Hand-over after the visit to the automation supplier

They sell to machine builders, who will place our product beside their machines to load and unload parts. They need a six-axis collaborative arm on a pedestal cart, complete with control box, hand-held pendant, wrist camera and vacuum gripper. Volume is 4,000 a year. It is a premium product: reliability comes before price, but waste will be noticed.

**The arm**
- Reach 1300 mm, with 12.5 kg at the tool face, gripper and camera included.
- Repeatability ±0.05 mm.
- Base and shoulder turn at up to 120°/s, the other joints at 180°/s.
- Base and wrist joints turn a full turn either way with the tool cables connected.
- It senses pushes of up to 100 N at the tool.
- It withstands dust and splashes to IP54.
- The gripper we deliver picks light parts, up to 1 kg, out of bins 120 mm deep. Builders fit heavier tools themselves.

**The cart**
- One person rolls it from machine to machine through an 800 mm gate. With box and pendant, but the arm aside, it fits a floor space of 800 x 900 mm.
- Complete mass is at most 170 kg.
- The arm's mounting face is 750 to 950 mm above the floor.
- Floors may not be drilled. It must stand free with full payload at full reach, also when the arm stops hard.

**Interfaces**
- Tool face to ISO 9409-1-50-4-M6.
- Some builders will take the arm off and use their own plates: four M8 threads on a 170 mm circle, with two 8 mm dowels on the same circle.
- Single-phase mains, 100 to 240 V, at most 615 W.

**Safety**
- The emergency stop is of category 1: brake under control, then cut the power.
- The arm must hold itself when power fails, and people must be able to free a joint by hand.

We are a casting, machining and sheet-metal shop. Large sheets do not fit our tumbler, so their edges need another way.

The designer's answer:

**What the load does to the joints**

I start at full reach. Links of 612.7 and 571.55 mm and a wrist offset of 119.85 mm put the last axis 1,304 mm from the shoulder. The payload alone asks 12.5 x 9.81 x 1.304 = 160 N m there. With the links I estimate about 280 N m at the shoulder and 132 at the elbow. I rate these joints at 280 and 135 N m, with peaks of 330 and 150. The wrists get 41 and 54 N m; 41 N m carries 12.5 kg on a lever of 0.33 m, before the wrist's own weight.

Repeatability picks the gear. A planetary gear with one arc minute of play moves the tool 0.38 mm at this reach, so I take strain-wave gears of ratio 101. Sizes 32, 25 and 20 bear 281, 140 and 64 N m on average. The motors then need 330 / 101 / 0.8 = 4.1 N m at the shoulder, 1.9 at the elbow and 0.7 at the wrists. 120°/s is 2,020 rpm at the motor, and 180°/s is 3,030.

**Links side by side**

With both links in one plane, two tubes whose radii add up to 97 mm cannot pass each other. I set the upper arm 176 mm beside the base axis and step the forearm back by 137 mm, which leaves 40 mm between the bare tubes. The elbow folds 165° either way from straight.

The upper tube is 108 x 4 mm and the forearm 86 x 3, both 6061. Stress is low: 330 N m gives 11 MPa where the upper tube is bored to 100.8 mm for its end. Stiffness decides. The forearm's tube used for both links would make the upper tube 2.6 times softer. Flared ends are bonded in over 22 mm, and a pin clocks each.

**One joint in three sizes**

Each joint is a closed module round a hollow shaft: gear with crossed roller bearing, frameless motor, brake, two encoders and its own board. The housings are A356, cast in gravity dies. The room round the motor sleeve is undercut and needs a sand core, which high-pressure casting would wash away. Seats and mouths are machined afterwards. Caps are moulded PC-ABS, screwed down on foam gaskets.

The large and medium modules meet on flanges with eighteen teeth, one of them wider so that they fit one way only. Two V-clamp halves and two screws close each connection. At 6.5 N m an M5 screw pulls about 6.5 kN, which the 30° flanks turn into some 25 kN along the axis. A tilting moment of 450 N m needs 4 x 450 / 0.1185 = 15 kN. The slimmer wrists use eight radial M3 screws and a dowel instead.

**Holding without power**

A plain friction brake needs a magnet that pulls against the whole clamping spring. I let a small solenoid lift a 5 mm pin instead. Without power the pin drops between four arms of a star on the rotor. The star is clamped between two linings and slips before the gear suffers: 2 x 0.35 x 400 N x 15.9 mm = 4.45 N m in the large joints, or 450 at the output. The price is some sag. A quarter turn of the rotor is 0.9° at the joint, up to 20 mm at full reach from the shoulder alone. With the cap off, a knob on the plunger frees the joint by hand.

**Standing free on a narrow cart**

The side pads stand 292.5 mm from the middle. To be safe I count 12.5 kg on top of the tooling: 166.1 kg x 9.81 x 0.2925 = 477 N m rights the cart. Against it stand 299 N m at rest, the shoulder's peak of 330 and its brake's slip at 450. The sideways force of a hard stop comes on top; the check below counts it.

Without ballast only about 296 N m would be left, and the cart would tip. Widening it instead would take pads 890 mm apart, too wide for the gate. So four steel bars, 63 kg in all, hang between the frame rails on four M12 screws.

The frame and the 225 mm square column are slotted extrusions, sawn and screwed, on four levelling casters. The mounting face lies at 830 mm. The foot is a forged cup, turned and milled, on four M8 screws and two dowels.

**Cables that must turn with the arm**

The arm's own four bus wires run from board to board through the hollow shafts, loose enough to take the twist. The camera and gripper cables are 6 mm each, and the wrist's cable tube has a 10 mm bore, so these two go outside. They are strapped to the links, with free loops of 1,250, 1,030, 440 and 1,230 mm at base, shoulder, elbow and wrist.

**The tool end**

A 7075 sensor body with three gauged spokes carries the tool flange. Each spoke ends on a thin leaf, so a side force bends the other two. Past 55 N m of tilt, at 300 MPa in the spokes, the flange lands on a stop. Three 46 mm pipes and the cup reach 160 mm below the gripper. At 0.8 bar of vacuum the cup's 22 mm inner lip holds 30 N, three times the weight of 1 kg.

**Box and supply**

The box is folded from 1.5 mm steel sheet, welded and powder coated. Its large sheets are brushed as flat blanks, because they do not fit the tumbler. Inside are a bought 48 V supply, a fanless computer, a brake resistor and our safety board. The model still lets the arm draw 10 A, which would take 622 W from the mains, so the computer's limit must come down to 9.5. That makes 456 W, plus 72 W at 24 V and about 8 W lost in turning 48 V into 24 V; with a supply of 90% efficiency the mains gives 596 W.

**Building and servicing it**

The rotor is built aside with bearings, cooling plate and brake, then lowered into the housing. Gear and output flange follow from below, the board from above. Cart and box come first, then the foot, then module after module. The forearm is joined aside, so that its wires hang out of the bend. At each turning connection the wires go up the cable tube before the split bushing grips them. For service, a cap comes off to reach board and brake, and two clamp screws part a large or medium connection.

**Check against the brief**

- Reach: met, 1,304 mm against 1,300.
- Payload: not shown at 1,304 mm with tooling included, as the estimated 280 and 132 N m leave next to no margin under 280 and 135; the links must be weighed. With the wrist turned diagonally the tool face lies 1,351 mm out; shoulder and elbow then need about 6 N m more, just over their rating. With 12.5 kg besides the tooling, shoulder and elbow need 299 and 142 N m, over their rating and under their peak. Stronger drives, or a limit on the time spent stretched out, have to be worked out.
- Repeatability: to be tested.
- Speed: met by the gearing and motors for light moves. Missed at full load: 456 W x 0.8 / 280 N m allows the stretched shoulder at most 75°/s upward, and the emergency stop allows it 29°/s downward. The elbow, 0.691 m from the last axis, is held to 456 W x 0.8 / 132 N m = 2.76 rad/s, or 158°/s, upward and to 0.67 / 0.691 = 0.97 rad/s, or 56°/s, downward. Full speed of the shoulder would take 733 W upward and stronger drives downward: does the buyer need either under load?
- Full turns at base and wrist: missed for frequent work, else to be tested. The loops are meant to suffice, but near the ends I estimate bends of 25 to 31 mm radius where 60 is usual. Frequent work there will wear the cables early. Longer loops that keep 60 mm have to be worked out, and the camera tested on them: its USB 3 cable is 5.9 m long already, where 3 m is usual.
- Force sensing and IP54: to be tested. The clamped connections have O-rings; the screwed wrist connections rely on their rubber bands.
- Light parts and bin depth: met on paper, 30 N against 9.8 and 160 mm against 120.
- Gate and floor space: met by the cart itself, and the outriggers must fold within both. Floor space in use: missed, as the outriggers stand at least 980 mm apart both ways, which makes 1,038 x 1,038 mm over pads of 58 mm, and more if the brake slips later than reckoned; can the buyer spare that? The cart is 681 mm wide over its end caps, 745 with the casters swung outward. It is 814 mm deep over the stop button, 845 with the rear casters swung out. Rolling by one person: to be tested.
- Mass: met by estimate without outriggers, 153.6 kg. They may add 16 kg at most, so the complete cart is still to be weighed. Mounting height: met, 830 mm, between 750 and 950.
- Standing free: met by calculation at rest, 477 against 299 N m. Missed for the hardest stop: if the shoulder's brake slips with the arm stretched upright, its 450 N m also push sideways with at least 450 / 1.304 = 345 N at 1.01 m above the floor, which adds 349 N m. The links sit nearer than the tool and raise this; by how much has to be worked out. The pads on one side then lift for a moment, and a test must show that the cart falls back. Fold-out outriggers, interlocked with the arm, must set the pads at least (450 + 349) / 1,629 = 0.49 m from the middle all round, which breaks the floor space in use. The model below lacks these outriggers, the longer cable loops, the pull knobs in the caps, the thicker web, the remedies for payload and for turning on the floor, and the computer's limits on current (9.5 A), sinking speed and the zone at the pedestal, and each of them holds up its release. Turning on the floor is missed by calculation: at a friction of 0.4 the pads resist with 1,629 N x 0.4 x 0.436 m = 284 N m, less than the base's peak of 330, so a hard stop of the base may shift the cart; outriggers raise the 284 to 450, which is no more than the slip of the base's brake, so pads with more grip or a wider stance must be found and tested.
- Interfaces: met, with four M6 threads on a 50 mm circle and a 63 mm pilot at the tool, and four 8.5 mm holes and two 8 mm dowel seats on a 170 mm circle in the foot. Mains power: missed at the model's 10 A, 622 W against 615; at 9.5 A it is 596 W, to be tested.
- Emergency stop: to be tested. The relays are to open 0.6 s after the button at the latest, and a load lowered at full speed and full reach would still be sinking then. The elbow bears the load whichever joint moves. Its spare 18 N m slow the load by 18 / 132 x 9.81 = 1.34 m/s², with the links counted as if they sat at the tool; the shoulder needs 280 / 9.81 x 1.34 = 38 of its spare 50 N m for that. I plan the stop for 0.5 s, so the computer must let the tool sink at 1.34 x 0.5 = 0.67 m/s at most, which is 29°/s at the shoulder alone. With the wrist turned diagonally the elbow has only 12 N m to spare, and the limit falls to 12 / 138 x 9.81 x 0.5 = 0.43 m/s. The computer has to reckon it anew for every pose and load. Holding: met by calculation, as the brakes slip at 450, 200 and 76 N m and hold 299, 142 and 41. But elbow and first wrist bring the sag above to about 33 mm at 1,304 mm, and 35 with the wrist turned diagonally: does the buyer allow it? Hand release: missed without tools, because the knob lies under the screwed cap. Each cap needs a sealed pull knob that springs back, as a freed arm falls. How it takes hold of the plunger when the cap goes on, and still lets the pin drop freely, has to be worked out.
- Cost: not costed. Reliability and 4,000 a year: not shown; the life of gears and bearings and the shop's hours per cart have to be worked out.

Two more weak spots are known. The upper arm cannot swing straight down past the pedestal: the forearm's axis would lie 39 mm from the base axis, inside the column, so the controller must bar that zone. And the cast web beside the large housing's port sees an estimated 120 MPa at full reach, which a load test must confirm. The brake's slip makes it 120 x 450 / 280 = 193 MPa, about where A356 yields, so a thicker web must be worked out, one that also outlasts full reach repeated for years.

design.py (build123d, millimetres) builds the pieces and their assembly, and ends with product, the parts list, where each made piece names the folder of its shop programs. Its other words: bodies: what moves as one, the first standing still; joins: how the copies of a body hold; order: each copy with the way it comes from, and how far; show: about six seconds of the product at work; yearly: how many are made in a year; spec: the ratings, loads, sizes and flows of such a product; tools: tool points with their payload; harnesses: wires and cables with their ends, holds and runs, cut to length. Part 1 of 5:

FILE: design.py
"""Six-axis collaborative arm (1300 mm, 12.5 kg) on a pedestal cart, with control box, pendant, wrist camera and vacuum gripper."""
from collections import defaultdict, namedtuple
from functools import cache
from math import cos, radians, sin, sqrt, tan

from build123d import *


# ---------------------------------------------------------------- axes and pose
MOUNT = 830  # mounting face above the floor
SHOULDER_HEIGHT, UPPER_ARM, FOREARM = 180.7, 612.7, 571.55
WRIST_1, WRIST_2, WRIST_3 = 174.15, 119.85, 116.55
SHOULDER_OFFSET, ELBOW_OFFSET = 176, 137
YAW, LEAN, DROP = 17, 16.5, 27.5
RATIO, ELBOW_FOLD = 101, 165  # the elbow module is rated for 360 each way; its range ends where the wrist meets the shoulder

# ---------------------------------------------------------------- threads and fits
PITCH = {2: 0.4, 3: 0.5, 4: 0.7, 5: 0.8, 6: 1, 8: 1.25, 12: 1.75, 16: 1.5}
CLEAR = {2: 2.2, 3: 3.4, 4: 4.5, 5: 5.5, 6: 6.6, 8: 9, 12: 13.5}
HEAD = {2: 3.8, 3: 5.5, 4: 7, 5: 8.5, 6: 10, 8: 13, 12: 18}  # ISO 4762
PIPE_D, PIPE_PITCH = 9.73, 0.907  # G1/8
SLIP, TIGHT, BOND = 0.04, 0.04, 0.06  # on the diameter: pilot's play, press fit, glue line
PLATE_SLIP, DOWEL_SLIP = 0.02, 0.03  # play of a cooling plate's pilot, H7/g6; of a dowel in the piece that comes off
LEAD, GRIND = 0.4, 0.08  # lead-in chamfer; stock on ground seats
# Screws in the arm are class 12.9 with a locking patch; product names only their standard
# Torques in N m: gears M3 2, M4 4.5, M5 9; clamps M4 2.8, M5 6.5; wrist necks and cooling plates 1; sensor hub 2.5; foot 20; slot nuts 13; ballast 45; caps and boards 0.4.

# ---------------------------------------------------------------- what all joint modules share
TEETH, FLANK, LAND_GAP = 18, 30, 0.15  # toothed flanges and V-clamps; the flanges meet on their teeth only
SQUEEZE, CORD_ROOM = 0.2, 0.5  # of the O-ring between two flanges; its groove is so much wider than its cord
GEAR_SCREWS, FLANGE_SCREWS = 12, 16
BAND, SLIDE_RING, SEAM_GAP, CLAMP_GAP = 1.5, 0.5, 0.2, 3
CLAMP_SEAT = {4: 8, 5: 10}
SPIGOT_R, NECK_SCREWS, NECK_SCREW_AT = 39, 8, 4.4  # screwed wrist connections
DOWEL_D, DOWEL_R, DOWEL_ANGLE = 2.5, 35.8, 22.5
STOCK, CAST_FILLET = 1.5, 2.5  # on cast faces that are machined; in cast corners
PLATE, BOARD_LIFT, BOARD = 5, 19.5, 1.6  # cooling plate; board's underside above the deck; its thickness
PLATE_PILOT, SPRING, SPRING_LIP = 2.6, 1.5, 1.5  # depth of the plate's pilot; wave spring under the front bearing, and the lip that it stands on
RETAINER, RETAINER_GROOVE, RETAINER_WIDE, TUBE_SEAL = 1, 0.6, 2.4, 3  # spiral retaining rings; section of the seal on the cable tube
HUB_AT, HUB_FLANGE, HUB_FACE, HUB_TOP, HUB_FLAT = 4.5, 6.5, 7.9, 17, 0.8  # above the deck; the hub clamps the rear bearing's inner ring
LINING, LINING_WIDE, STAR, STAR_PLAY, PRESSURE_RING, BRAKE_SPRING, BRAKE_SPRING_FREE = 0.5, 3.6, 2, 0.1, 1, 1.8, 2.8
STAR_ARMS, STAR_TIP, STAR_FLANK, STAR_FLANK_ANGLE, STAR_GAP = 4, 3.6, 1.5, 40, 0.4  # the pin's collar meets a flat flank at each tip
READ_HEAD, READ_GAP, ENCODER, ENCODER_SKIRT = 0.9, 0.4, 4, 1.8  # height of a read head, and its air gap to the pole disc
SET_SCREW_ANGLE, BUSH, FOIL, PILLAR_STUD = 165, 8, 0.3, 10
BUSH_WALL, BUSH_PLAY, BUSH_WAY, TUBE_LEAD = 1, 0.05, 0.1, 0.45  # the bush's play once it is pressed in, and its free way to its seat; the cable tube's lead-in
PIN_D, PIN_PLAY, PIN_STROKE, PIN_COLLAR, PIN_TIP, PIN_TOP, PIN_SPIGOT_D, PIN_SPIGOT = 5, 0.04, 3.3, 10, 1, 17, 3, 5
PIN_BUSH_D, PIN_BUSH, PIN_BUSH_TIGHT = 8, 8, 0.03  # DIN 179; only this bush guides the brake pin
PLUNGER_D, PLUNGER_ROOM, PLUNGER_HOLE = 7, 1, 8.4
SOLENOID, SOLENOID_HIGH, SOLENOID_FOOT, SOLENOID_SCREWS = 11, 16, 3.5, ((-8, 0), (8, 0))
BRIDGE_LIFT, BRIDGE, BRIDGE_STUD, BUSHING_D, BUSHING_FLATS = 8, 1.5, 6, 10, 9  # the wires' strain relief over the cable tube
TIE_AT, TIE_HOLE, TIE_PITCH = 15.5, 3.2, 8
PIN_ANGLE, LEAD_ANGLE, BOARD_SCREWS = 90, 190, (30, 150, 270)
LEAD_SLOT, WIRE_NOTCH, SOCKETS = 3.5, 24, {"port": 0, "shaft": 302, "motor": 242}  # J1 to J3 of a joint board
GASKET_FREE, GASKET = 3, 2  # foam under a cap, as cut and as squeezed
CAP_SKIRT, SKIRT_ROOM, CAP_WALL, CAP_LIP, CAP_DRAFT, CAP_TILT, CAP_DOME, POCKET_D = 0.5, 0.15, 2.2, 2.6, 1.5, 5, 1.5, 7


class Size:
    """The sizes of a joint module. z runs from the housing's output face toward the cap; the port points along x."""

    def __init__(self, **sizes):
        vars(self).update(sizes)
        self.given = sizes
        self.half, self.room_r, self.port_r, self.barrel_r = self.seam / 2, self.r - self.wall, self.r - 0.5, self.r - 0.2
        self.floor_top = self.gear_top + 1.5 + self.wall
        self.stator_z = self.floor_top + 2
        self.deck = self.stator_z + self.motor_long + 3
        self.sleeve_r = self.stator_r + 4
        self.front_bearing = self.floor_top - self.bearing_w
        self.rear_bearing = self.deck + HUB_AT - self.bearing_w
        self.seal_top = self.front_bearing - SPRING - SPRING_LIP
        self.boss_z = self.seal_top - self.input_seal[1] - 0.5
        self.shaft_z, self.generator_top = self.spline_z + 2 + TUBE_SEAL + 0.2, self.spline_top + TUBE_SEAL
        self.board_z = self.deck + BOARD_LIFT
        self.board_r = self.room_r - 2
        self.ledge_r = self.stator_r + 4  # middle of the ring that carries the board
        self.pillar_r = self.room_r - 4
        self.pin_r = self.star_r + PIN_D / 2
        self.lead_r = self.stator_r - 3.2 if self.star_r + 8 > self.stator_r - 7 else self.stator_r - 7
        self.seat_d, self.hub_d = self.journal - 1, self.journal + 3
        self.tube_z = (-self.half if self.clamped else -self.seam) + 1.5
        self.lining_r, self.track_d = self.hub_d / 2 + LINING_WIDE, self.tube_d - BUSH_PLAY
        self.tube_top = self.board_z + BOARD + READ_HEAD + READ_GAP + ENCODER
        self.bridge_z = self.board_z + BOARD + BRIDGE_LIFT
        if self.clamped:
            self.face, self.teeth_r = self.half - LAND_GAP, self.o_ring / 2 + self.cord + CORD_ROOM
            self.neck = self.half - self.land - (self.rim_r - self.neck_r) * tan(radians(FLANK))


LARGE = Size(
    name="Large", r=75.5, wall=4.5, seam=14, rise=81.7, port=80.3, crown=88, rim=54, slant=17, corner=10, blend=4, cap_screws=(30, 90, 150, 210, 270, 330), pillars=(55, 50, 45, 45, 50, 55),
    clamped=True, rim_r=63, neck_r=59, bore_r=51.5, o_ring=105, cord=2.5, land=2.6, tooth=1.4, key_tooth=1.8, clamp_m=5, clamp_seat=9, clamp_screw=20,
    gear=32, gear_r=71, race_r=58, spline_r=55, flex_r=40.5, spline_z=3, spline_top=19, race_top=40, gear_top=43.5, bulkhead_top=55, seal_w=7,
    gear_m=5, gear_first=15, gear_pitch_r=66, gear_screw=35, flange_pitch_r=48,
    stator_r=50, gap_r=31, motor_long=47, journal=25, bearing=6805, bearing_d=37, bearing_w=7, input_seal=(35, 4), plate_screws=(120, 300),
    tube_d=18, star_r=32, star_ring=19.5, star_root=6, star_fillet=5, brake_newtons=400, disc_d=34, head="iC-MU150", head_r=13.5, wires_d=3.5,
    socket_r=40, plugs=("VH", "VH", "VH"), bus_amps=10, leads="UUVVWW", lead_awg=18, lead_hole=9, lead_long=100, tie_long=55, arch_long=65,
)
MEDIUM = Size(
    name="Medium", r=59, wall=4, seam=11, rise=65, port=63.5, crown=70, rim=42, slant=18, corner=9, blend=4, cap_screws=(45, 135, 225, 315), pillars=(40, 35, 35, 40),
    clamped=True, rim_r=48.5, neck_r=45.5, bore_r=40, o_ring=82, cord=2, land=2, tooth=1.1, key_tooth=1.5, clamp_m=4, clamp_seat=7, clamp_screw=16,
    gear=25, gear_r=55, race_r=45, spline_r=42.5, flex_r=31.5, spline_z=3, spline_top=16, race_top=33, gear_top=36, bulkhead_top=47, seal_w=6,
    gear_m=4, gear_first=0, gear_pitch_r=51, gear_screw=30, flange_pitch_r=37,
    stator_r=38, gap_r=23, motor_long=34, journal=20, bearing=6804, bearing_d=32, bearing_w=7, input_seal=(30, 4), plate_screws=(105, 285),
    tube_d=14, star_r=23, star_ring=15.5, star_root=4.5, star_fillet=4, brake_newtons=210, disc_d=34, head="iC-MU150", head_r=13.5, wires_d=3,
    socket_r=30, plugs=("VH", "Nano-Fit", "VH"), bus_amps=10, leads="UVW", lead_awg=16, lead_hole=9, lead_long=85, tie_long=55, arch_long=55,
)
SMALL = Size(
    name="Small", r=45, wall=4, seam=9, rise=60, port=50.85, crown=54, rim=27, slant=22, corner=7, blend=5, cap_screws=(60, 180, 300), pillars=(40, 35, 40),
    clamped=False, neck_r=36, bore_r=32,
    gear=20, gear_r=41, race_r=33, spline_r=33, flex_r=25, spline_z=2, spline_top=12, race_top=27, gear_top=29.5, bulkhead_top=38, seal_w=4,
    gear_m=3, gear_first=15, gear_pitch_r=37.5, gear_screw=25, flange_pitch_r=29,
    stator_r=25, gap_r=15.5, motor_long=23, journal=17, bearing=6803, bearing_d=26, bearing_w=5, input_seal=(25, 3), plate_screws=(90, 270),
    tube_d=12, star_r=18, star_ring=13.6, star_root=4, star_fillet=2.5, brake_newtons=90, disc_d=29, head="iC-MU", head_r=11.2, wires_d=3,
    socket_r=21, plugs=("Nano-Fit",) * 3, bus_amps=4.5, leads="WVU", lead_awg=22, lead_hole=7, lead_long=75, tie_long=45, arch_long=39,
)
LONG_RISE, LONG_CAP = WRIST_1 - SHOULDER_OFFSET + ELBOW_OFFSET - SMALL.seam - SMALL.port, SMALL.rise + 15  # first wrist: its port, and its small cap on longer pillars
LONG = Size(**{**SMALL.given, "rise": LONG_RISE, "rim": SMALL.rim + LONG_CAP - LONG_RISE, "pillars": [long + LONG_CAP - SMALL.rise for long in SMALL.pillars]})
BEND_R = ELBOW_OFFSET - MEDIUM.rise - MEDIUM.seam

# ---------------------------------------------------------------- tubes: outside, wall, and each end's module, straight rim and whole length
Flare = namedtuple("Flare", "size tube_d tube_wall rim long")
UPPER_D, UPPER_WALL, FORE_D, FORE_WALL, LAP = 108, 4, 86, 3, 22
LAP_SEAT, LAP_GLUE, KEY_AT, KEY_OUT = 0.4, 0.1, 4, 1  # the ends are bored for their laps; a pin in a keyway clocks each
UPPER_KEYS, FORE_KEYS = (0, 0), (0, 180)
SHOULDER_END, ELBOW_END = Flare(LARGE, UPPER_D, UPPER_WALL, 6, 32), Flare(MEDIUM, UPPER_D, UPPER_WALL, 5, 16)
FOREARM_END, WRIST_END = Flare(MEDIUM, FORE_D, FORE_WALL, 4, 27), Flare(SMALL, FORE_D, FORE_WALL, 4, 13)
UPPER_LONG = UPPER_ARM - LARGE.port - LARGE.seam - SHOULDER_END.long - MEDIUM.port - MEDIUM.seam - ELBOW_END.long
FORE_LONG = FOREARM - BEND_R - MEDIUM.seam - FOREARM_END.long - SMALL.port - SMALL.seam - WRIST_END.long

# ---------------------------------------------------------------- foot
FOOT_R, FOOT_RIM, FOOT_BOLT_R, FOOT_SEAT, POCKET_R, POCKET_FLARE = 95, 24, 85, 21, 8.5, 52
FOOT_HIGH = SHOULDER_HEIGHT - LARGE.rise - LARGE.seam
FOOT_BOLTS, FOOT_DOWELS = (45, 135, 225, 315), (0, 180)
FOOT_TERRACES = ((24, 87), (38, 82), (52, 77), (64, 72), (75, 66))  # depth and radius of the hollow
BOLT_LOBE, DOWEL_LOBE, LOBE_BLEND, CABLE_NOTCH, ARM_CABLE = 15, 12, 11, 12, 9
FOOT_THREADS = [(x, y) for x in (-24, 24) for y in (-14, 14)]  # blind, round the cable gland
FOOT_RELIEF, FOOT_EARTH = FOOT_HIGH - 2, (38, 0)  # floor inside the flange, and the arm's earth screw on it

# ---------------------------------------------------------------- tool flange, ISO 9409-1-50-4-M6; z = 0 under the band
TOOL_FACE = SMALL.rise + SMALL.seam - WRIST_3
PILOT_D, PILOT_HIGH, RECESS_D, RECESS_DEEP, TOOL_BOLT_R, TOOL_BOLTS = 63, 6.5, 31.5, 6.2, 25, (45, 135, 225, 315)
SENSOR_LEDGE, WEB_TOP, WEB_UNDER, SENSOR_HUB_R, SENSOR_RING_R, SPOKE, HUB_SCREW_R, HUB_SCREWS = -21, -24, -31, 16.5, 24, 7.5, 12, 8
SPOKES, LEAF_AT, LEAF, LEAF_LONG, LEAF_SLOT, SLOT_TOP, STOP_R, STOP_GAP = 3, 27, 1.2, 26, 3.4, WEB_TOP + 0.5, 35, 0.2
LID_R, CORD, TOOL_BOARD_R, TOOL_BOARD_SCREW_R, TOOL_BOARD_SCREWS = 39, 1.5, 31.5, 27.5, (60, 180, 300)
HUB_DOWEL_D, HUB_DOWEL_R, HUB_DOWELS, LID_BACK = 3, 14, (90, 270), WEB_UNDER - 1
GAUGE_R, GAUGE_AT, GAUGE_LONG, GAUGE_FOIL, GAUGE_HOLE, GAUGE_PLUG, TOOL_PLUG_X = 20, 19.5, 3, 0.3, 7, (-11, 17), 11.5
BUS_PLUG, BUS_PEGS, BUS_TIE = (-11, -17), ((2.5, -3.75), (2.5, 3.75)), (9, -17)
TOOL_NETS, GAUGE_NETS = ["AI2", "AI3", "DI1", "DI0", "+24V", "DO1", "DO0", "GND"], ["+3V3", *(f"S{k}" for k in range(1, 9)), "GND"]
SOCKET_Z, SOCKET_FACE, SOCKET_SCREW = -13, 42.5, 9.5

# ---------------------------------------------------------------- tooling; z = 0 on the tool face, the camera along x
CHANGER_D, CHANGER_HIGH, BRACKET, GRIPPER, GRIPPER_FACE, CUP_HIGH = 71, 14, 4, 100, -119, 22
STEMS, STEM_D, STEM_LONG, STEM_THREAD, STEM_FLATS, STEM_FLAT_LONG = 3, 13, 46, 8.5, 11, 8
CAMERA_WIDE, CAMERA_HIGH, CAMERA_BACK, CAMERA_FRONT, CAMERA_SCREWS = 148, 48, 72, 128, ((96, -22.5), (96, 22.5))
TOOL_CABLE, BUNDLE, STRAPPED, STRAP_WIDE, STRAP, CASE_SEAM = 6, 12, 11, 25, 1.5, 0.7
TAIL_AT, TAIL_WIDE, TAIL_HOLE = -62, 26, 16  # behind the tool, the camera bracket carries a bushing that grips the cables
UPPER_STRAPS, FORE_STRAPS = ((156, 70), (314, 42), (461, 22)), ((171, 12), (324, 50), (444, 72))  # along the link; the cables' angle round it
SADDLE_ANGLE, SADDLE_Z = -55, 16  # tie mount on the back of the base housing, between the loops of base and shoulder

# ---------------------------------------------------------------- cart, on a 45 mm grid
GRID, BEAM_TOP, CART_WIDE, THICK_PLATE, THIN_PLATE, TOP_PLATE = 45, 222, 675, 22.5, 6, 10
RAIL_LONG = 630
COLUMN, BEAM_Y, CASTER_PLATE, CASTER_PITCH = 5 * GRID, (RAIL_LONG + GRID) / 2, 2 * GRID, 70
COLUMN_FOOT, COLUMN_TOP, CASTER_HIGH = BEAM_TOP + THICK_PLATE, MOUNT - THICK_PLATE, BEAM_TOP - 2 * GRID - THICK_PLATE
SLOT_MOUTH, SLOT_LIP, SLOT_WIDE, SLOT_DEEP, SLOT_WALL, SLOT_NUT, COUNTERBORE = 8.4, 4, 17, 14, 2.6, 8.5, 9.5
TIE_MOUNTS, TIE_MOUNT_HIGH = ((-GRID, ARM_CABLE, 660), (0, BUNDLE, 730), (2 * GRID, BUNDLE, 780)), 5.5  # on the back of the column: x, the bundle's size and height
END_CAP, EDGE_BREAK = 3, 0.5
BALLAST_BARS, BALLAST_WIDE, BALLAST_LONG, BALLAST = 4, 130, 620, 25  # between the rails
BALLAST_SCREWS = [(x * GRID, y * 3.5 * GRID) for x in (-1, 1) for y in (-1, 1)]
HANGER, HANGER_SCREWS = 12, [(x, y) for x in (-200, 200) for y in (-5, 95)]

# ---------------------------------------------------------------- control box; x right, y up, z from its back toward the door
BOX_WIDE, BOX_HIGH, BOX_DEEP, BOX_MIDDLE, SHEET, RETURN = 448, 285, 240, 593.5, 1.5, 16
DOOR_FACE, DOOR_EDGE, DOOR_DROP, LOCK_X, BOX_FOOT, BOX_FOOT_X, BOX_HANDLE = 255.5, 241.5, 4, -168, 108, 146, 117
BOX_FOOT_TOP, BOX_FOOT_SOLE = 30, 46  # widths
ENTRY_Z, ENTRIES, GLANDS = 80, {"Arm": -75, "Gripper": -40, "Camera": -5, "Pendant": -108, "Mains": 90}, ("Gripper", "Pendant")  # in the floor
PANEL_SOCKETS, PANEL_THREAD, PANEL_DEEP = {"Arm": 17, "Camera": 6}, 20, 10  # how far each stands out; their thread
INLET, INLET_DEEP, INLET_FLANGE = (27.5, 20), 16, 3  # cut-out of an IEC 60320 C14 inlet
COMPUTER, SUPPLY = (-120, 20, 50), (65, 190, 65)  # from x, to x, depth
MAINS_IN, DC_OUT, COMPUTER_PORTS = (160, 45), (80, 20), {"display": (-55, 25), "supply": (-30, 25), "usb": (-5, 32)}  # x and z of the units' terminals
UNIT_ROWS, FAN_Y, FAN_Z, FAN_PITCH = (-55, 115), -65, 170, 82.5  # the units' nuts lie above and below the hanger
UNIT_SCREWS = [(x, y) for x in (-50, 125) for y in UNIT_ROWS]
CARRIER_AT, CARRIER_WIDE, CARRIER_HIGH, CARRIER_TOP, CARRIER_FLANGE = (-65, 30), 196, 186, 62, 18  # bridges the computer and carries the safety board
SAFETY_BOARD, SAFETY_BOARD_Y, STANDOFF, STANDOFF_D = (190, 140), 15, 10, 4.2
SAFETY_SCREWS = [(x, y) for x in (-62, 9, 62) for y in (-62, 62)]  # from the board's middle, between its sockets
COMPUTER_SOCKET, PEG_D, PEG_PITCH, PEG_FROM_EDGE = 47, 3, 10.7, 4.6  # the pegs of its two Micro-Fit sockets
GUARD_SOCKET = (33, 61)  # from the board's middle
RESISTOR_AT, RESISTOR, RESISTOR_SCREWS = (-155, -90), (80, 30, 15), ((-46, 0), (46, 0))  # brake resistor, cooled by the back wall
RESISTOR_OHMS = 3.3
FILTER_COVER, FILTER_COVER_HIGH, FILTER_COVER_SEAT = 112, 6, 2
EARTHS, DOOR_EARTH = {"cord": (150, -120), "supply": (175, -120), "door": (200, -120), "arm": (-150, -120)}, (188, -80)  # one screw for each earth wire
DOOR_FRAME, DOOR_SEAL = BOX_DEEP + 2.7, 4

# ---------------------------------------------------------------- pendant; z = 0 where its shells meet
PENDANT_OUTLINE = ((148, -112, 15), (148, 90, 15), (82, 112, 40))  # right half, with corner radii
PENDANT_FRONT, PENDANT_BACK, PENDANT_WALL, PENDANT_ROOT, SCREEN, SCREEN_Y = 20, 28, 2.5, 1.2, (257, 156), -12.5
STOP_AT, POWER_AT, PENDANT_SCREWS, HOOK_X, HOOK_Y, HOOK_WIDE = (-24, 87), (25, 87), [(x, y) for x in (-120, 120) for y in (-102, 81)], 75, 45, 40
SCREEN_BEVEL, FREEDRIVE_AT, SEAL_CORD, SEAL_REBATE = 1, (60, 86), 1.4, 1  # hand-guiding button on the back, and foam cord between the shells
NICHE, NICHE_DEEP, BAR_SEAT, BAR_WIDE, BAR_PITCH, HOOK_OUT = (70, 26), 9, 4, 9, 52, 8  # closed niches in the back, with a bar that hangs on each hook
GRIP_Y, GRIP_PITCH, GRIP_BORE, GRIP_THICK = -101.5, 16, 6.4, 3  # cord grip

# ================================================================ modelling helpers
UP, DOWN, LOW = (0, 0, 1), (0, 0, -1), (Align.CENTER, Align.CENTER, Align.MIN)
CUT = Mode.SUBTRACT
Holes = namedtuple("Holes", "name kind d depth places")  # kind: drill, ream, seat, sink, tap (blind), thread (through); places: (mouth, way in)


def polar(r, angle, z=0):
    return (r * cos(radians(angle)), r * sin(radians(angle)), z)


def spaced(count, first=None):
    """Even angles; without a first one they straddle the x axis."""
    return [(180 / count if first is None else first) + k * 360 / count for k in range(count)]


def circle_of(r, angles, z, way):
    return [(polar(r, a, z), way) for a in angles]


def radially(r, angles, z):
    return [(polar(r, a, z), polar(-1, a)) for a in angles]


def outline(points):
    """A closed outline; a third number rounds that corner."""
    with BuildSketch() as sketch:
        with BuildLine():
            Polyline(*[p[:2] for p in points], close=True)
        make_face()
        for p in points:
            if len(p) > 2:
                fillet(sketch.vertices().sort_by_distance((p[0], p[1], 0))[0], p[2])
    return sketch.sketch


def section(points):
    """A half section (radius, z) to revolve."""
    return Plane.XZ * outline(points)


def rod(d, z0, z1, mode=Mode.ADD, at=((0, 0),)):
    with Locations(*[(p[0], p[1], z0) for p in at]):
        Cylinder(d / 2, z1 - z0, align=LOW, mode=mode)


def block(x0, x1, y0, y1, z0, z1, mode=Mode.ADD):
    with Locations((x0, y0, z0)):
        Box(x1 - x0, y1 - y0, z1 - z0, align=(Align.MIN,) * 3, mode=mode)


def tap_drill(h):
    """Diameter and depth of the hole under a blind thread."""
    return h.d - PITCH[h.d], h.depth + 2 * PITCH[h.d]


def drill(holes):
    for h in holes:
        with Locations(*[Plane(at, z_dir=way).location for at, way in h.places]):
            if h.kind == "sink":
                Cone(h.d / 2, 0, h.d / 2, align=LOW, mode=CUT)
            else:
                Cylinder(h.d / 2, h.depth, align=LOW, mode=CUT)
            if h.kind == "tap":
                Cylinder(tap_drill(h)[0] / 2, tap_drill(h)[1], align=LOW, mode=CUT)


def turned(points, holes=()):
    with BuildPart() as piece:
        revolve(section(points), Axis.Z)
        drill(holes)
    return piece.part


def ring(r0, r1, z0, z1):
    return [(r0, z0), (r1, z0), (r1, z1), (r0, z1)]


def level_edges(piece, z):
    return [e for e in piece.edges() if all(abs((e @ t).Z - z) < 0.01 for t in (0, 0.5, 1))]


def flat(sketch, thick, holes=(), broken=0):
    with BuildPart() as piece:
        extrude(sketch, thick, dir=UP)
        if broken:
            chamfer(level_edges(piece, 0) + level_edges(piece, thick), broken)
        drill(holes)
    return piece.part


# ================================================================ connections between modules
def mouth(j):
    """The receiving side of a connection, from its shoulder at z = 0 round to its bore."""
    if j.clamped:
        return [(j.neck_r, 0), (j.neck_r, j.neck), (j.rim_r, j.half - j.land), (j.rim_r, j.face), (j.bore_r, j.face)]
    top = j.seam - SEAM_GAP - SLIDE_RING
    return [(j.r - BAND, 0), (j.r - BAND, top), (SPIGOT_R + LEAD, top), (SPIGOT_R, top - LEAD), (SPIGOT_R, 0), (j.bore_r, 0)]


def spigot(j):
    """The entering side, from its face round to its neck."""
    if j.clamped:
        return [(j.rim_r, -j.half), (j.rim_r, j.land - j.half), (j.neck_r, -j.neck)]
    r = SPIGOT_R - SLIP / 2
    return [(r - LEAD, -j.seam), (r, LEAD - j.seam), (r, 0)]


def spigot_holes(j):
    return [] if j.clamped else [
        Holes("neck screws", "tap", 3, 6.5, radially(SPIGOT_R, spaced(NECK_SCREWS, 0), NECK_SCREW_AT - j.seam)),
        Holes("dowel", "drill", DOWEL_D + 0.1, 3.5, circle_of(DOWEL_R, [DOWEL_ANGLE], -j.seam, UP))]


def mouth_holes(j):
    screws = radially(j.r - BAND, spaced(NECK_SCREWS, 0), NECK_SCREW_AT)
    return [] if j.clamped else [
        Holes("neck screws", "drill", CLEAR[3], 5, screws), Holes("neck screws", "sink", 7, 0, screws),
        Holes("dowel", "ream", DOWEL_D, 3, circle_of(DOWEL_R, [DOWEL_ANGLE], 0, DOWN))]


def tooth_depths(j):
    """Angle and depth of each V; the first is wider, so that the flanges fit one way only."""
    return [(a, j.tooth if a else j.key_tooth) for a in spaced(TEETH, 0)]


def tooth_high(j):
    return j.tooth - 0.3  # the tips do not bottom out


@cache
def vees(j):
    """Radial V-prisms that hang from z = 0."""
    with BuildPart() as piece:
        for angle, deep in tooth_depths(j):
            wide = (deep + 0.2) / tan(radians(FLANK))
            across = Plane(polar(j.teeth_r - 1, angle), x_dir=polar(1, angle + 90), z_dir=polar(1, angle))
            extrude(across * outline([(-wide, 0.2), (0, -deep), (wide, 0.2)]), j.rim_r - j.teeth_r + 2, dir=across.z_dir)
    return piece.part


@cache
def teeth(j):
    with BuildPart() as piece:
        add(vees(j))
        revolve(section(ring(j.teeth_r, j.rim_r, -tooth_high(j), 0)), Axis.Z, mode=Mode.INTERSECT)
    return piece.part


def groove_deep(j):
    """The O-ring's groove lies inside the teeth. Its floor, measured from the other flange's face, is deeper than their recesses."""
    return (1 - SQUEEZE) * j.cord


def finish_mouth(j, at=Location()):
    """O-ring groove and recesses, or screw holes, of a mouth that lies at that place."""
    if j.clamped:
        add(at * turned(ring(j.o_ring / 2, j.teeth_r, j.half - groove_deep(j), j.half)), mode=CUT)
        add(at * Pos(0, 0, j.half) * vees(j), mode=CUT)
    drill(moved(mouth_holes(j), at))


def finish_spigot(j):
    if j.clamped:
        add(Pos(0, 0, -j.half) * teeth(j))
    drill(spigot_holes(j))


def point(at, p):
    return (at * Pos(Vector(p))).position


def way(at, d):
    return point(at, d) - at.position


def moved(holes, at):
    return [h._replace(places=[(tuple(point(at, p)), tuple(way(at, d))) for p, d in h.places]) for h in holes]


def clamp_section(j):
    wide, slope = j.half - SEAM_GAP - SLIDE_RING, tan(radians(FLANK))
    inner, root = j.neck_r + 0.8, j.rim_r + 0.5
    side = [(root, j.land - 0.5 * slope), (inner, j.land + (j.rim_r - inner) * slope), (inner, wide), (j.r - BAND, wide)]
    return side + [(r, -z) for r, z in reversed(side)]


def clamp_screw_x(j):
    return j.rim_r + 0.5 + j.clamp_m * 0.9


def clamp_holes(j, tapped):
    xs = (-clamp_screw_x(j), clamp_screw_x(j))
    if tapped:
        return [Holes("clamp screws", "tap", j.clamp_m, j.clamp_screw - j.clamp_seat, [((x, CLAMP_GAP / 2, 0), (0, 1, 0)) for x in xs])]
    return [Holes("clamp screws", "drill", CLEAR[j.clamp_m], j.clamp_seat, [((x, CLAMP_GAP / 2, 0), (0, 1, 0)) for x in xs])]


@cache
def clamp_half(j, tapped):
    with BuildPart() as piece:
        revolve(section(clamp_section(j)), Axis.Z, 180)
        block(-j.r, j.r, -1, CLAMP_GAP / 2, -j.half, j.half, CUT)
        drill(clamp_holes(j, tapped))
        if not tapped:
            with BuildSketch(Plane.XZ.offset(-j.clamp_seat)):  # seats of the heads, open to the outside
                with Locations((-clamp_screw_x(j) - 5, 0), (clamp_screw_x(j) + 5, 0)):
                    SlotCenterToCenter(10, CLAMP_SEAT[j.clamp_m])
            extrude(amount=-j.r, mode=CUT)
    return piece.part


def band_section(j):
    """As it sits between two shoulders; its maker cuts it from tube 3% smaller and stretches it on"""
    return ring(j.r - BAND, j.r, SEAM_GAP - j.seam, -SEAM_GAP)


def slide_ring_section(j):
    return ring(j.r - 5.5, j.r - BAND - 0.1, -SEAM_GAP - SLIDE_RING, -SEAM_GAP)


# ================================================================ housings and caps
def port_place(j):
    return Plane((j.port, 0, j.rise), x_dir=UP, z_dir=(1, 0, 0)).location


def rim_plane(j, lift=0):
    """The slanted face between housing and cap, about the port's axis."""
    return Plane((0, 0, j.rim), x_dir=(cos(radians(j.slant)), 0, sin(radians(j.slant))), z_dir=(-sin(radians(j.slant)), 0, cos(radians(j.slant)))).offset(lift)


def rim_oval(j, r):
    """A circle about the barrel's axis, as it lies in the rim's plane."""
    with BuildSketch() as sketch:
        Ellipse(r / cos(radians(j.slant)), r)
    return sketch.sketch


@cache
def housing_skin(j, stock=0):
    """Barrel and port, blended into one solid."""
    with BuildPart() as piece:
        with Locations(Pos(0, 0, -stock) * Rot(0, 0, 180)):
            Cylinder(j.r, j.rise + 2 * j.r, align=LOW)
        with Locations(port_place(j) * Pos(0, 0, -j.port)):
            Cylinder(j.port_r, j.port, align=LOW)
        fillet(piece.edges().filter_by(GeomType.BSPLINE), j.blend)
        split(bisect_by=Plane(Pos(0, 0, j.rise) * rim_plane(j, stock).location), keep=Keep.BOTTOM)
    return piece.part


def port_web(j):
    """Fills the narrow gap between the barrel and the port's end wall. The link's bending passes its two ends, which are fully rounded"""
    x = j.port - j.wall - CAST_FILLET
    y = sqrt((j.barrel_r + CAST_FILLET) ** 2 - x ** 2)
    with BuildSketch() as sketch:
        add(outline([(0, 0), (x, -y), (j.port, -y), (j.port, y), (x, y)]))
        with Locations((x, -y), (x, y)):
            Circle(CAST_FILLET, mode=CUT)
    return sketch.sketch


@cache
def housing_room(j, stock=0):
    """The cored room round the motor sleeve and in the port."""
    with BuildPart() as piece:
        port_root = port_place(j) * Pos(0, 0, -j.port)
        with Locations(port_root):
            Cylinder(j.port_r - j.wall, j.port - j.wall, align=LOW)
        if j.clamped:
            extrude(port_web(j), j.bulkhead_top, dir=UP, mode=CUT)
            with Locations(port_root):
                Cylinder(j.bore_r, j.port - j.wall + stock, align=LOW)  # the web ends flush with the bore, so that no step notches it
        else:
            block(0, j.port, -0.4 * j.r, 0.4 * j.r, -1, j.bulkhead_top, CUT)
        rod(2 * j.barrel_r, -1, j.bulkhead_top, CUT)
        with Locations(Pos(0, 0, j.bulkhead_top) * Rot(0, 0, 180)):
            Cylinder(j.room_r, j.rise + j.r + 25 - j.bulkhead_top, align=LOW)
        with Locations(port_place(j) * Pos(0, 0, -j.wall - 1 - stock / 6)):
            Cylinder(j.bore_r - stock, j.wall + 30, align=LOW)
        if not j.clamped:
            with Locations(port_place(j) * Pos(polar(DOWEL_R + 1.5, DOWEL_ANGLE, -j.wall - 3))):
                Cylinder(4.5, 3, align=LOW, mode=CUT)  # pad behind the dowel
        with BuildSketch() as ribs:  # sleeve, with a rib for each pillar and each screw of the cooling plate
            Circle(j.sleeve_r)
            for angle in j.cap_screws + j.plate_screws:
                with Locations(Rot(0, 0, angle) * Pos(j.pillar_r / 2 + 1, 0)):
                    SlotCenterToCenter(j.pillar_r + 2, 8)
        extrude(amount=j.deck, mode=CUT)
        if stock:
            with BuildSketch(Plane.XY.offset(j.deck)):
                add(ribs.sketch)
                Circle(j.room_r - 0.6, mode=Mode.INTERSECT)
            extrude(amount=stock, mode=CUT)
    return piece.part


def seal_seat(j):
    """In the boss on the gear side of the front bearing"""
    r = j.input_seal[0] / 2
    return [(r + LEAD, j.boss_z), (r, j.boss_z + LEAD), (r, j.seal_top), (j.bearing_d / 2 - 2, j.seal_top)]


def housing_bore(j, stock=0):
    """Gear pocket, seats of seal, bearing and stator; as cast if there is stock"""
    lip, boss, seat, spring = j.bearing_d / 2 - 2 - stock, j.bearing_d / 2 + 4, j.bearing_d / 2 - stock, j.front_bearing - SPRING + stock
    lead = [(j.gear_r - stock, -25)] if stock else [(j.gear_r + LEAD, -25), (j.gear_r + LEAD, 0), (j.gear_r, LEAD)]
    top = [(j.stator_r - stock, j.deck + 5)] if stock else [(j.stator_r, j.deck - LEAD), (j.stator_r + LEAD, j.deck), (j.stator_r + LEAD, j.deck + 5)]
    entry = [(seat, j.floor_top)] if stock else [(seat, j.floor_top - LEAD), (seat + LEAD, j.floor_top)]
    return [(0, -25), *lead, (j.gear_r - stock, j.gear_top - stock), (j.race_r, j.gear_top - stock), (j.race_r, j.gear_top + 1.5), (boss, j.gear_top + 1.5, CAST_FILLET),
            (boss, j.boss_z), *([(lip, j.boss_z)] if stock else seal_seat(j)), (lip, spring), (seat, spring), *entry, (j.stator_r - 2.5, j.floor_top),
            (j.stator_r - 2.5, j.stator_z + stock), (j.stator_r - stock, j.stator_z + stock), *top, (0, j.deck + 5)]


def housing_holes(j):
    return [Holes("gear screws", "thread", j.gear_m, j.bulkhead_top - j.gear_top, circle_of(j.gear_pitch_r, spaced(GEAR_SCREWS, j.gear_first), j.gear_top, UP)),
            Holes("pillars and plate screws", "tap", 3, 8, circle_of(j.pillar_r, j.cap_screws + j.plate_screws, j.deck, DOWN))]


@cache
def housing(j):
    with BuildPart() as piece:
        add(housing_skin(j))
        with BuildSketch(Plane(Pos(0, 0, j.rise) * rim_plane(j, 1).location)):  # room for the cap's skirt in the blend
            add(rim_oval(j, j.r + 10))
            add(rim_oval(j, j.r + SKIRT_ROOM), mode=CUT)
            split(bisect_by=Plane.YZ.offset(j.r / 2))
        extrude(amount=-1 - CAP_SKIRT - SKIRT_ROOM, mode=CUT)
        add(housing_room(j), mode=CUT)
        add(port_place(j) * turned([(mouth(j)[0][0], -1), *mouth(j), (j.bore_r, -1)]))
        revolve(section(housing_bore(j)), Axis.Z, mode=CUT)
        drill(housing_holes(j))
        finish_mouth(j, port_place(j))
    return piece.part


def cap_seat(j, angle):
    """Height of a cap screw's seat above the port's axis."""
    return j.deck + PLATE + j.pillars[j.cap_screws.index(angle)] + CAP_WALL - j.rise


@cache
def cap_body(j, wall=0):
    """A drafted drum under a shallow, tilted dome; with a wall, the room in it."""
    with BuildPart() as piece:
        foot = j.r + j.rim * tan(radians(CAP_DRAFT)) - wall
        Cone(foot, foot - 2 * j.r * tan(radians(CAP_DRAFT)), 2 * j.r, align=LOW)
        top, reach = Pos(0, 0, j.crown - wall) * Rot(0, -CAP_TILT, 0), 1.2 * j.r
        with BuildSketch(Plane(top * Plane.XZ.location)):
            with BuildLine():
                arc = Bezier((0, 0), (reach / 2, 0), (reach, -CAP_DOME * (reach / j.r) ** 2))
                Polyline(arc @ 1, (reach, 2 * j.r), (0, 2 * j.r), (0, 0))
            make_face()
        revolve(axis=Axis(top), mode=CUT)
        fillet([e for e in piece.edges() if e.length > j.r * 1.5 and e.center().Z > j.rim], j.corner - wall)
    return piece.part


def between(j, low, high):
    """Keeps what lies between two planes parallel to the rim."""
    with Locations(rim_plane(j, low).location):
        Box(4 * j.r, 4 * j.r, high - low, align=LOW, mode=Mode.INTERSECT)


@cache
def cap_lip(j, r, low, high, edge=0):
    with BuildPart() as piece:
        rod(2 * r, -j.r, 2 * j.r)
        between(j, low, high)
        if edge:
            fillet(piece.faces().filter_by(GeomType.PLANE).sort_by(Axis.Z)[-1].edges(), edge)
    return piece.part


@cache
def cap_outside(j):
    with BuildPart() as piece:
        add(cap_body(j))
        between(j, GASKET, 2 * j.r)
        for angle in j.cap_screws:
            with BuildSketch(Plane.XY.offset(cap_seat(j, angle) + 16)):  # screw pocket, open to the side
                with Locations(Rot(0, 0, angle) * Pos(j.pillar_r + 5, 0)):
                    SlotCenterToCenter(10, POCKET_D + 1.1)
            extrude(amount=-16, taper=2, mode=CUT)
        add(cap_lip(j, j.r + CAP_LIP, -CAP_SKIRT, GASKET + CAP_WALL, 1.9))
    return piece.part


@cache
def cap_inside(j):
    with BuildPart() as piece:
        add(cap_body(j, CAP_WALL))
        for angle in j.cap_screws:
            with BuildSketch(Plane.XY.offset(cap_seat(j, angle) - CAP_WALL + 16)):  # boss, tied to the wall
                with Locations(Rot(0, 0, angle) * Pos(j.pillar_r + 5, 0)):
                    SlotCenterToCenter(10, POCKET_D + 4.9)
        extrude(amount=-16, taper=2, mode=CUT)
        if j is not SMALL:
            fillet(piece.edges(Select.NEW), CAP_WALL / 2)
        between(j, 0, 2 * j.r)
        add(cap_lip(j, j.r + 0.5, -CAP_SKIRT, GASKET))
        for angle in j.cap_screws:
            rod(CLEAR[3], cap_seat(j, angle) - CAP_WALL - 0.5, cap_seat(j, angle), at=[polar(j.pillar_r, angle)])
    return piece.part


@cache
def cap(j):
    with BuildPart() as piece:
        add(cap_outside(j))
        add(cap_inside(j), mode=CUT)
    return piece.part


def gasket_outline(j):
    with BuildSketch() as sketch:
        add(rim_oval(j, j.r - 0.2))
        add(rim_oval(j, j.r - 3.7), mode=CUT)
    return sketch.sketch


# ================================================================ inside a joint
def flange_section(j):
    collar, face, tube = j.seal_w + 1.5, spigot(j)[0][1], j.tube_d / 2
    return [(tube - 0.2, face), *spigot(j), *([] if j.clamped else [(j.neck_r, 0)]), (j.neck_r, collar - 0.8), (j.neck_r - LEAD, collar), (j.spline_r + LEAD, collar),
            (j.spline_r, collar - LEAD), (j.spline_r, j.spline_z), (tube + LEAD, j.spline_z), (tube, j.spline_z - LEAD),
            (tube, j.tube_z), (tube - 1, j.tube_z), (tube - 1, face + 0.8)]


def flange_seat(j):
    return j.spline_z - 4.3


def flange_holes(j):
    face = spigot(j)[0][1]
    screws = circle_of(j.flange_pitch_r, spaced(FLANGE_SCREWS), face, UP)
    return [Holes("flange screws", "drill", CLEAR[j.gear_m], j.spline_z - face, screws), Holes("screw seats", "seat", HEAD[j.gear_m] + 0.5, flange_seat(j) - face, screws)]


@cache
def output_flange(j):
    with BuildPart() as piece:
        revolve(section(flange_section(j)), Axis.Z)
        drill(flange_holes(j))
        finish_spigot(j)
    return piece.part


def magnet_span(j):
    return j.stator_z + 5, j.stator_z + j.motor_long - 5


def shaft_seats(j):
    """Diameter, from and to of the ground seats: wave generator, seal and front bearing (k5), rear bearing (k5), brake hub."""
    seat, journal, hub = j.seat_d + TIGHT, j.journal + 0.01, j.deck + HUB_AT - 0.3
    return [(seat, j.shaft_z, j.generator_top), (journal, j.boss_z - 1, j.floor_top), (journal, j.rear_bearing, hub), (seat, hub, j.deck + HUB_TOP)]


def shaft_section(j, stock=0):
    """The bush's seat lies in the thick wall below the rear bearing, where no press fit closes it."""
    (seat, journal), bore, body = (d / 2 + stock for d, _, _ in shaft_seats(j)[:2]), j.tube_d / 2 + 0.5, j.journal / 2 + 1.4
    low, (_, hub, top), collar, bush = j.shaft_z, shaft_seats(j)[3], magnet_span(j)[1], j.tube_d / 2 + BUSH_WALL
    return [(bore, low), (seat - 0.3, low), (seat, low + 0.8), (seat, j.generator_top), (journal - 0.1, j.generator_top), (journal - 0.1, j.boss_z - 1), (journal, j.boss_z - 0.5),
            (journal, j.floor_top), (body, j.floor_top), (body, collar), (body + 1.5, collar), (body + 1.5, collar + 2), (body, collar + 2), (body, j.rear_bearing),
            (journal, j.rear_bearing), (journal, hub), (seat, hub), (seat, top - 0.8), (seat - 0.3, top), (bush + 0.25, top), (bush + BUSH_WAY, top - LEAD),
            (bush + BUSH_WAY, j.rear_bearing + LEAD), (bush, j.rear_bearing), (bush, j.rear_bearing - BUSH), (bore, j.rear_bearing - BUSH)]


def cable_tube_seats(j):
    """Ground: the press fit in the output flange; the track of seal, bush and encoder ring."""
    return [(j.tube_d + TIGHT, j.tube_z, j.spline_z), (j.track_d, j.spline_z, j.tube_top)]


def cable_tube_section(j, stock=0):
    """A cone of 24 degrees leads its top through the seal's lip and into the bush; a smaller one starts it in the flange."""
    (seat, track), bore = (d / 2 + stock for d, _, _ in cable_tube_seats(j)), j.tube_d / 2 - 1
    return [(bore, j.tube_z), (seat - stock - 0.3, j.tube_z), (seat, j.tube_z + (0.3 + stock) / TUBE_LEAD), (seat, j.spline_z), (track, j.spline_z),
            (track, j.tube_top - 1 - stock / TUBE_LEAD), (track - stock - TUBE_LEAD, j.tube_top), (bore, j.tube_top)]


def retainer_groove(j):
    """Radius, from and to of the groove under the rear bearing; z = 0 on the housing's deck."""
    return j.bearing_d / 2 + RETAINER_GROOVE, HUB_AT - j.bearing_w - RETAINER, HUB_AT - j.bearing_w

def cooling_plate_section(j):
    """It holds the rotor's fixed bearing between a shoulder and a retaining ring; z = 0 on the housing's deck."""
    seat, pilot, rim, (groove, low, high) = j.bearing_d / 2, j.stator_r - PLATE_SLIP / 2, j.room_r - 0.7, retainer_groove(j)
    under = low - 1.1
    boss = [(seat + 3, under), (seat + 3, -PLATE_PILOT)] if under < -PLATE_PILOT - LEAD else []
    return [(seat + 0.2, under), *boss, (pilot - 0.2, -PLATE_PILOT), (pilot, 0.2 - PLATE_PILOT), (pilot, 0), (rim, 0), (rim, PLATE), (j.ledge_r + 3, PLATE), (j.ledge_r + 3, BOARD_LIFT - FOIL),
            (j.ledge_r - 3, BOARD_LIFT - FOIL), (j.ledge_r - 3, PLATE + 1), (seat - 2, PLATE + 1), (seat - 2, HUB_AT), (seat, HUB_AT),
            (seat, high), (groove, high), (groove, low), (seat, low), (seat, under + 0.2)]


def cooling_plate_holes(j):
    pin, thick = circle_of(j.pin_r, [PIN_ANGLE], PLATE + 1, DOWN), PLATE + 1 + PLATE_PILOT
    return [Holes("pillars and screws", "drill", CLEAR[3], PLATE, circle_of(j.pillar_r, j.cap_screws + j.plate_screws, PLATE, DOWN)),
            Holes("brake pin", "drill", PIN_D + 0.5, thick, pin), Holes("the bush", "sink", PIN_BUSH_D + 0.6, 0, pin),
            Holes("motor leads", "drill", j.lead_hole, thick, circle_of(j.lead_r, [LEAD_ANGLE], PLATE + 1, DOWN)),
            Holes("board screws", "tap", 3, 7.5, circle_of(j.ledge_r, BOARD_SCREWS, BOARD_LIFT - FOIL, DOWN))]


def tie_holes(j):
    """Two holes through the ring leave a bridge for a cable tie."""
    return [Holes("cable tie", "drill", TIE_HOLE, 7.5, [((j.ledge_r + 3, s * TIE_PITCH / 2, TIE_AT), (-1, 0, 0)) for s in (-1, 1)])]


def wire_notch(j):
    with BuildSketch() as sketch:
        with Locations((j.ledge_r + 3.5 + WIRE_NOTCH / 2, 0)):
            RectangleRounded(WIRE_NOTCH, WIRE_NOTCH, 5.5)
    return sketch.sketch


@cache
def cooling_plate(j):
    with BuildPart() as piece:
        revolve(section(cooling_plate_section(j)), Axis.Z)
        extrude(wire_notch(j), PLATE, mode=CUT)
        rod(PIN_BUSH_D, 0, PLATE + 1, CUT, [polar(j.pin_r, PIN_ANGLE)])
        drill(cooling_plate_holes(j) + tie_holes(j))
    return piece.part


# The brake: a spring clamps the star between two linings, one bonded to the hub's flange and one to a pressure ring that the hub's flats turn.
# At a friction of 0.35 the stars slip at 4.4, 2.0 and 0.75 N m, which is 450, 200 and 76 N m at the joints: over the drives' peaks, under the gears' momentary limits.
STAR_AT = HUB_FACE + LINING
PRESSURE_AT = STAR_AT + STAR + LINING
RETAINER_AT = PRESSURE_AT + PRESSURE_RING + BRAKE_SPRING


def brake_hub_section(j, stock=0):
    """z = 0 on the housing's deck."""
    bore, r, groove = j.seat_d / 2 - stock, j.hub_d / 2, j.hub_d / 2 - RETAINER_GROOVE
    return [(j.seat_d / 2 + 0.2, HUB_AT), (r - 0.2, HUB_AT), (r - 0.2, HUB_FLANGE), (j.lining_r, HUB_FLANGE), (j.lining_r, HUB_FACE), (r, HUB_FACE), (r, RETAINER_AT), (groove, RETAINER_AT),
            (groove, RETAINER_AT + RETAINER), (r, RETAINER_AT + RETAINER), (r, HUB_TOP - 0.2), (r - 0.2, HUB_TOP), (bore, HUB_TOP), (bore, HUB_AT + LEAD)]


@cache
def brake_hub(j):
    with BuildPart() as piece:
        revolve(section(brake_hub_section(j)), Axis.Z)
        with BuildSketch(Plane.XY.offset(STAR_AT + STAR)):  # two flats
            with PolarLocations(j.hub_d / 2, 2):
                Rectangle(2 * HUB_FLAT, j.hub_d)
        extrude(amount=HUB_TOP, mode=CUT)
    return piece.part


def star_outline(j):
    """Light, tapered arms spring when they meet the pin. A fault at full speed puts 0.11 J into the large star: 1.2 kN on the pin, 1100 MPa in the arm."""
    tip = j.star_r - STAR_GAP
    side = [(j.star_ring - 1, j.star_root / 2), (tip - STAR_FLANK, STAR_TIP / 2, 0.6), (tip, STAR_TIP / 2 - STAR_FLANK * tan(radians(STAR_FLANK_ANGLE)), 0.6)]
    with BuildSketch() as sketch:
        Circle(j.star_ring)
        with PolarLocations(0, STAR_ARMS, 180 / STAR_ARMS):
            add(outline([(x, -y, *r) for x, y, *r in side] + side[::-1]))
        fillet([v for v in sketch.vertices() if Vector(v).length < j.star_ring + 0.1], j.star_fillet)
        Circle(j.hub_d / 2 + STAR_PLAY, mode=CUT)
    return sketch.sketch


def double_d(d, flats):
    with BuildSketch() as sketch:
        Circle(d / 2)
        Rectangle(flats, 2 * d, mode=Mode.INTERSECT)
    return sketch.sketch


def pressure_ring_outline(j):
    with BuildSketch() as sketch:
        Circle(j.lining_r)
        add(double_d(j.hub_d + 2 * STAR_PLAY, j.hub_d - 2 * HUB_FLAT + STAR_PLAY), mode=CUT)
    return sketch.sketch


@cache
def make_brake_lining(j):
    return turned(ring(j.hub_d / 2 + 0.25, j.lining_r - 0.1, 0, LINING))


@cache
def make_brake_spring(j):
    """At its fitted height, without its waves"""
    return turned(ring(j.hub_d / 2 + 0.25, j.hub_d / 2 + 2.5, 0, BRAKE_SPRING))


def spiral_ring(r, z):
    """Its two turns are drawn as one"""
    with BuildPart() as piece:
        revolve(section(ring(r, r + RETAINER_WIDE, z, z + RETAINER)), Axis.Z, 345)
    return piece.part


@cache
def make_hub_retainer(j):
    return spiral_ring(j.hub_d / 2 - RETAINER_GROOVE, 0)


@cache
def make_bearing_retainer(j):
    groove, low, _ = retainer_groove(j)
    return spiral_ring(groove - RETAINER_WIDE, low)


def wire_bridge_outline(j):
    """Two arms carry the strain relief over the cable tube, so that no plug takes the wires' twist."""
    with BuildSketch() as sketch:
        Circle(BUSHING_D / 2 + 3.5)
        for angle in BOARD_SCREWS[:2]:
            with Locations(Rot(0, 0, angle) * Pos(j.ledge_r / 2, 0)):
                SlotCenterToCenter(j.ledge_r, 8)
        fillet([v for v in sketch.vertices() if Vector(v).length < BUSHING_D and abs(v.Y) > 0.01], 2)
        add(double_d(BUSHING_D, BUSHING_FLATS), mode=CUT)
        with Locations(*[polar(j.ledge_r, a) for a in BOARD_SCREWS[:2]]):
            Circle(CLEAR[3] / 2, mode=CUT)
    return sketch.sketch


@cache
def make_wire_bushing(bore):
    """Its two halves grip the wires as it is pressed into its hole; drawn shut"""
    with BuildPart() as piece:
        extrude(double_d(BUSHING_D + 0.1, BUSHING_FLATS + 0.1), BRIDGE + 0.8, dir=DOWN)
        rod(BUSHING_D + 2, 0, 2)
        rod(bore, -BRIDGE - 1, 2, CUT)
    return piece.part


def joint_board_outline(j):
    with BuildSketch() as sketch:
        Circle(j.board_r)
        add(wire_notch(j), mode=CUT)
        with Locations(*[polar(j.pillar_r + 1, a) for a in j.cap_screws]):
            Circle(4.8, mode=CUT)
        for d, r, angles in ((j.tube_d + 2, 0, [0]), (PLUNGER_HOLE, j.pin_r, [PIN_ANGLE]), (j.lead_hole, j.lead_r, [LEAD_ANGLE]), (3.2, j.ledge_r, BOARD_SCREWS)):
            with Locations(*[polar(r, a) for a in angles]):
                Circle(d / 2, mode=CUT)
        with Locations(polar(j.pin_r, PIN_ANGLE)), Locations(*SOLENOID_SCREWS):
            Circle(CLEAR[2] / 2, mode=CUT)
        hole, rim = Vector(polar(j.lead_r, LEAD_ANGLE)), Vector(-j.board_r, 0)
        SlotCenterPoint((hole + rim) / 2, rim + (rim - hole).normalized(), LEAD_SLOT, mode=CUT)  # lets the board off the motor's leads
    return sketch.sketch


def board_foil_outline(j):
    """Insulates the board from the ring that cools it."""
    with BuildSketch() as sketch:
        Circle(j.ledge_r + 3.5)
        Circle(j.ledge_r - 3.5, mode=CUT)
        with Locations(*[polar(j.ledge_r, a) for a in BOARD_SCREWS]):
            Circle(1.6, mode=CUT)
    return sketch.sketch


def gear_holes(j):
    return Holes("gear screws", "drill", CLEAR[j.gear_m], j.gear_top, circle_of(j.gear_pitch_r, spaced(GEAR_SCREWS, j.gear_first), 0, UP))


def race_threads(j):
    return Holes("flange screws", "thread", j.gear_m, j.race_top - 1 - j.spline_top, circle_of(j.flange_pitch_r, spaced(FLANGE_SCREWS), j.spline_top, UP))


def roller_track(j, gap):
    mid, deep = (j.spline_top + j.race_top) / 2, j.gear / 10 - 0.5
    return [(j.race_r + gap, mid - deep), (j.race_r + gap + deep, mid), (j.race_r + gap, mid + deep)]


@cache
def make_flexspline(j):
    r, skin = j.gear_r - SLIP / 2, 0.6
    return turned([(j.flex_r - skin, j.spline_z + 1), (j.flex_r, j.spline_z + 1), (j.flex_r, j.gear_top - skin), (j.race_r + 1, j.gear_top - skin), (j.race_r + 1, j.race_top),
                   (r, j.race_top), (r, j.gear_top - LEAD), (r - LEAD, j.gear_top), (j.flex_r - skin, j.gear_top)], [gear_holes(j)])


@cache
def make_rigid_spline(j):
    r = j.spline_r - SLIP / 2
    return turned([(j.flex_r + 0.05, j.spline_z), (r - LEAD, j.spline_z), (r, j.spline_z + LEAD), (r, j.spline_top), (j.flex_r + 0.05, j.spline_top)],
                  [flange_holes(j)[0]._replace(depth=j.gear_top)])


@cache
def make_wave_generator(j):
    r, low, hub, seal = j.flex_r - 0.65, j.spline_z + 2, j.seat_d / 2, j.tube_d / 2 + TUBE_SEAL
    counterbore = [(hub, low + TUBE_SEAL), (seal, low + TUBE_SEAL)] if seal > hub else []
    return turned([(seal + 0.25, low), (r, low), (r, j.spline_top - 1), (0.72 * r, j.spline_top - 1), (0.72 * r, low + 4), (hub + 4, low + 4), (hub + 4, j.generator_top),
                   (hub + 0.25, j.generator_top), (hub, j.generator_top - 0.25), *counterbore, (seal, low + 0.25)])


@cache
def make_outer_race(j):
    r = j.gear_r - SLIP / 2
    return turned([(j.race_r + 0.5, j.spline_top), (j.race_r + 0.04, j.spline_top + 0.5), *roller_track(j, 0.04), (j.race_r + 0.04, j.race_top), (r, j.race_top), (r, j.spline_top)], [gear_holes(j)])


@cache
def make_inner_race(j):
    """Inner ring of the output bearing, with its crossed rollers as a ridge"""
    return turned([(j.race_r, j.spline_top), *roller_track(j, 0), (j.race_r, j.race_top - 1), (j.flex_r + 1, j.race_top - 1), (j.flex_r + 1, j.spline_top)], [race_threads(j)])


@cache
def make_stator(j):
    """Lamination stack with potted end turns."""
    r, top, (z0, z1) = j.stator_r - BOND / 2, j.stator_z + j.motor_long, magnet_span(j)
    return turned([(j.gap_r + 2, j.stator_z), (r - LEAD, j.stator_z), (r, j.stator_z + LEAD), (r, z1), (r - 1, z1), (r - 1, top, 1), (j.gap_r + 2, top, 1), (j.gap_r + 2, z1),
                   (j.gap_r, z1), (j.gap_r, z0), (j.gap_r + 2, z0)])


@cache
def make_rotor(j):
    bore, (z0, z1) = j.journal / 2 + 1.4 + BOND / 2, magnet_span(j)
    return turned([(bore, z0), (j.gap_r - 0.5, z0), (j.gap_r - 0.5, z1), (bore + LEAD, z1), (bore, z1 - LEAD)])


@cache
def make_bearing_ring(j, outer):
    bore, r, w = j.journal / 2, j.bearing_d / 2, j.bearing_w
    parting = bore + 0.32 * (r - bore)
    balls = [(parting + 0.05 * outer + out, z) for out, z in ((0, 0), (0, w / 2 - 0.8), (0.6, w / 2), (0, w / 2 + 0.8), (0, w))]
    return turned([(r - 0.3, 0), (r, 0.3), (r, w - 0.3), (r - 0.3, w), *balls[::-1]] if outer else [(bore + 0.3, 0), *balls, (bore + 0.3, w), (bore, w - 0.3), (bore, 0.3)])


@cache
def make_tube_bush(j):
    """Steadies the far end of the cable tube in the rotor shaft."""
    r0 = (j.tube_d + TIGHT) / 2
    r1 = r0 + BUSH_WALL
    top = [(r1, -0.6), (r1 - 0.2, 0), (r0 + 0.3, 0), (r0, -0.3)]
    return turned(top + [(r, -BUSH - z) for r, z in reversed(top)])


@cache
def make_wave_spring(j):
    """At its fitted height, without its waves"""
    return turned(ring(j.bearing_d / 2 - 2.5, j.bearing_d / 2 - 0.4, 0, SPRING))


@cache
def make_lead_grommet(hole):
    r, long = hole / 2, PLATE + 0.8
    return turned([(r - 0.4, -long), (r - 0.1, -long), (r + 0.07, 0.6 - long), (r + 0.07, 0), (r + 0.5, 0), (r + 0.5, 0.8), (r, 0.8), (r - 0.4, 0.3)])


@cache
def make_tube_grommet(hole):
    """Bonded, with play for the tolerance of a drawn tube's bore."""
    r = hole / 2
    return turned([(r - 0.6, -5), (r - 0.16, -5), (r - 0.16, 0), (r + 0.5, 0), (r + 0.5, 0.8), (r, 0.8), (r - 0.6, 0.2)])


@cache
def make_motor_encoder_ring(j):
    """A pole disc that caps the brake hub; z = 0 on the hub's end."""
    bore, skirt, face = j.tube_d / 2 + 1, j.hub_d / 2 + SLIP / 2, BOARD_LIFT - READ_HEAD - READ_GAP - HUB_TOP
    return turned([(bore, 0), (skirt, 0), (skirt, 0.25 - ENCODER_SKIRT), (skirt + 0.25, -ENCODER_SKIRT), (j.disc_d / 2, -ENCODER_SKIRT), (j.disc_d / 2, face), (bore, face)])
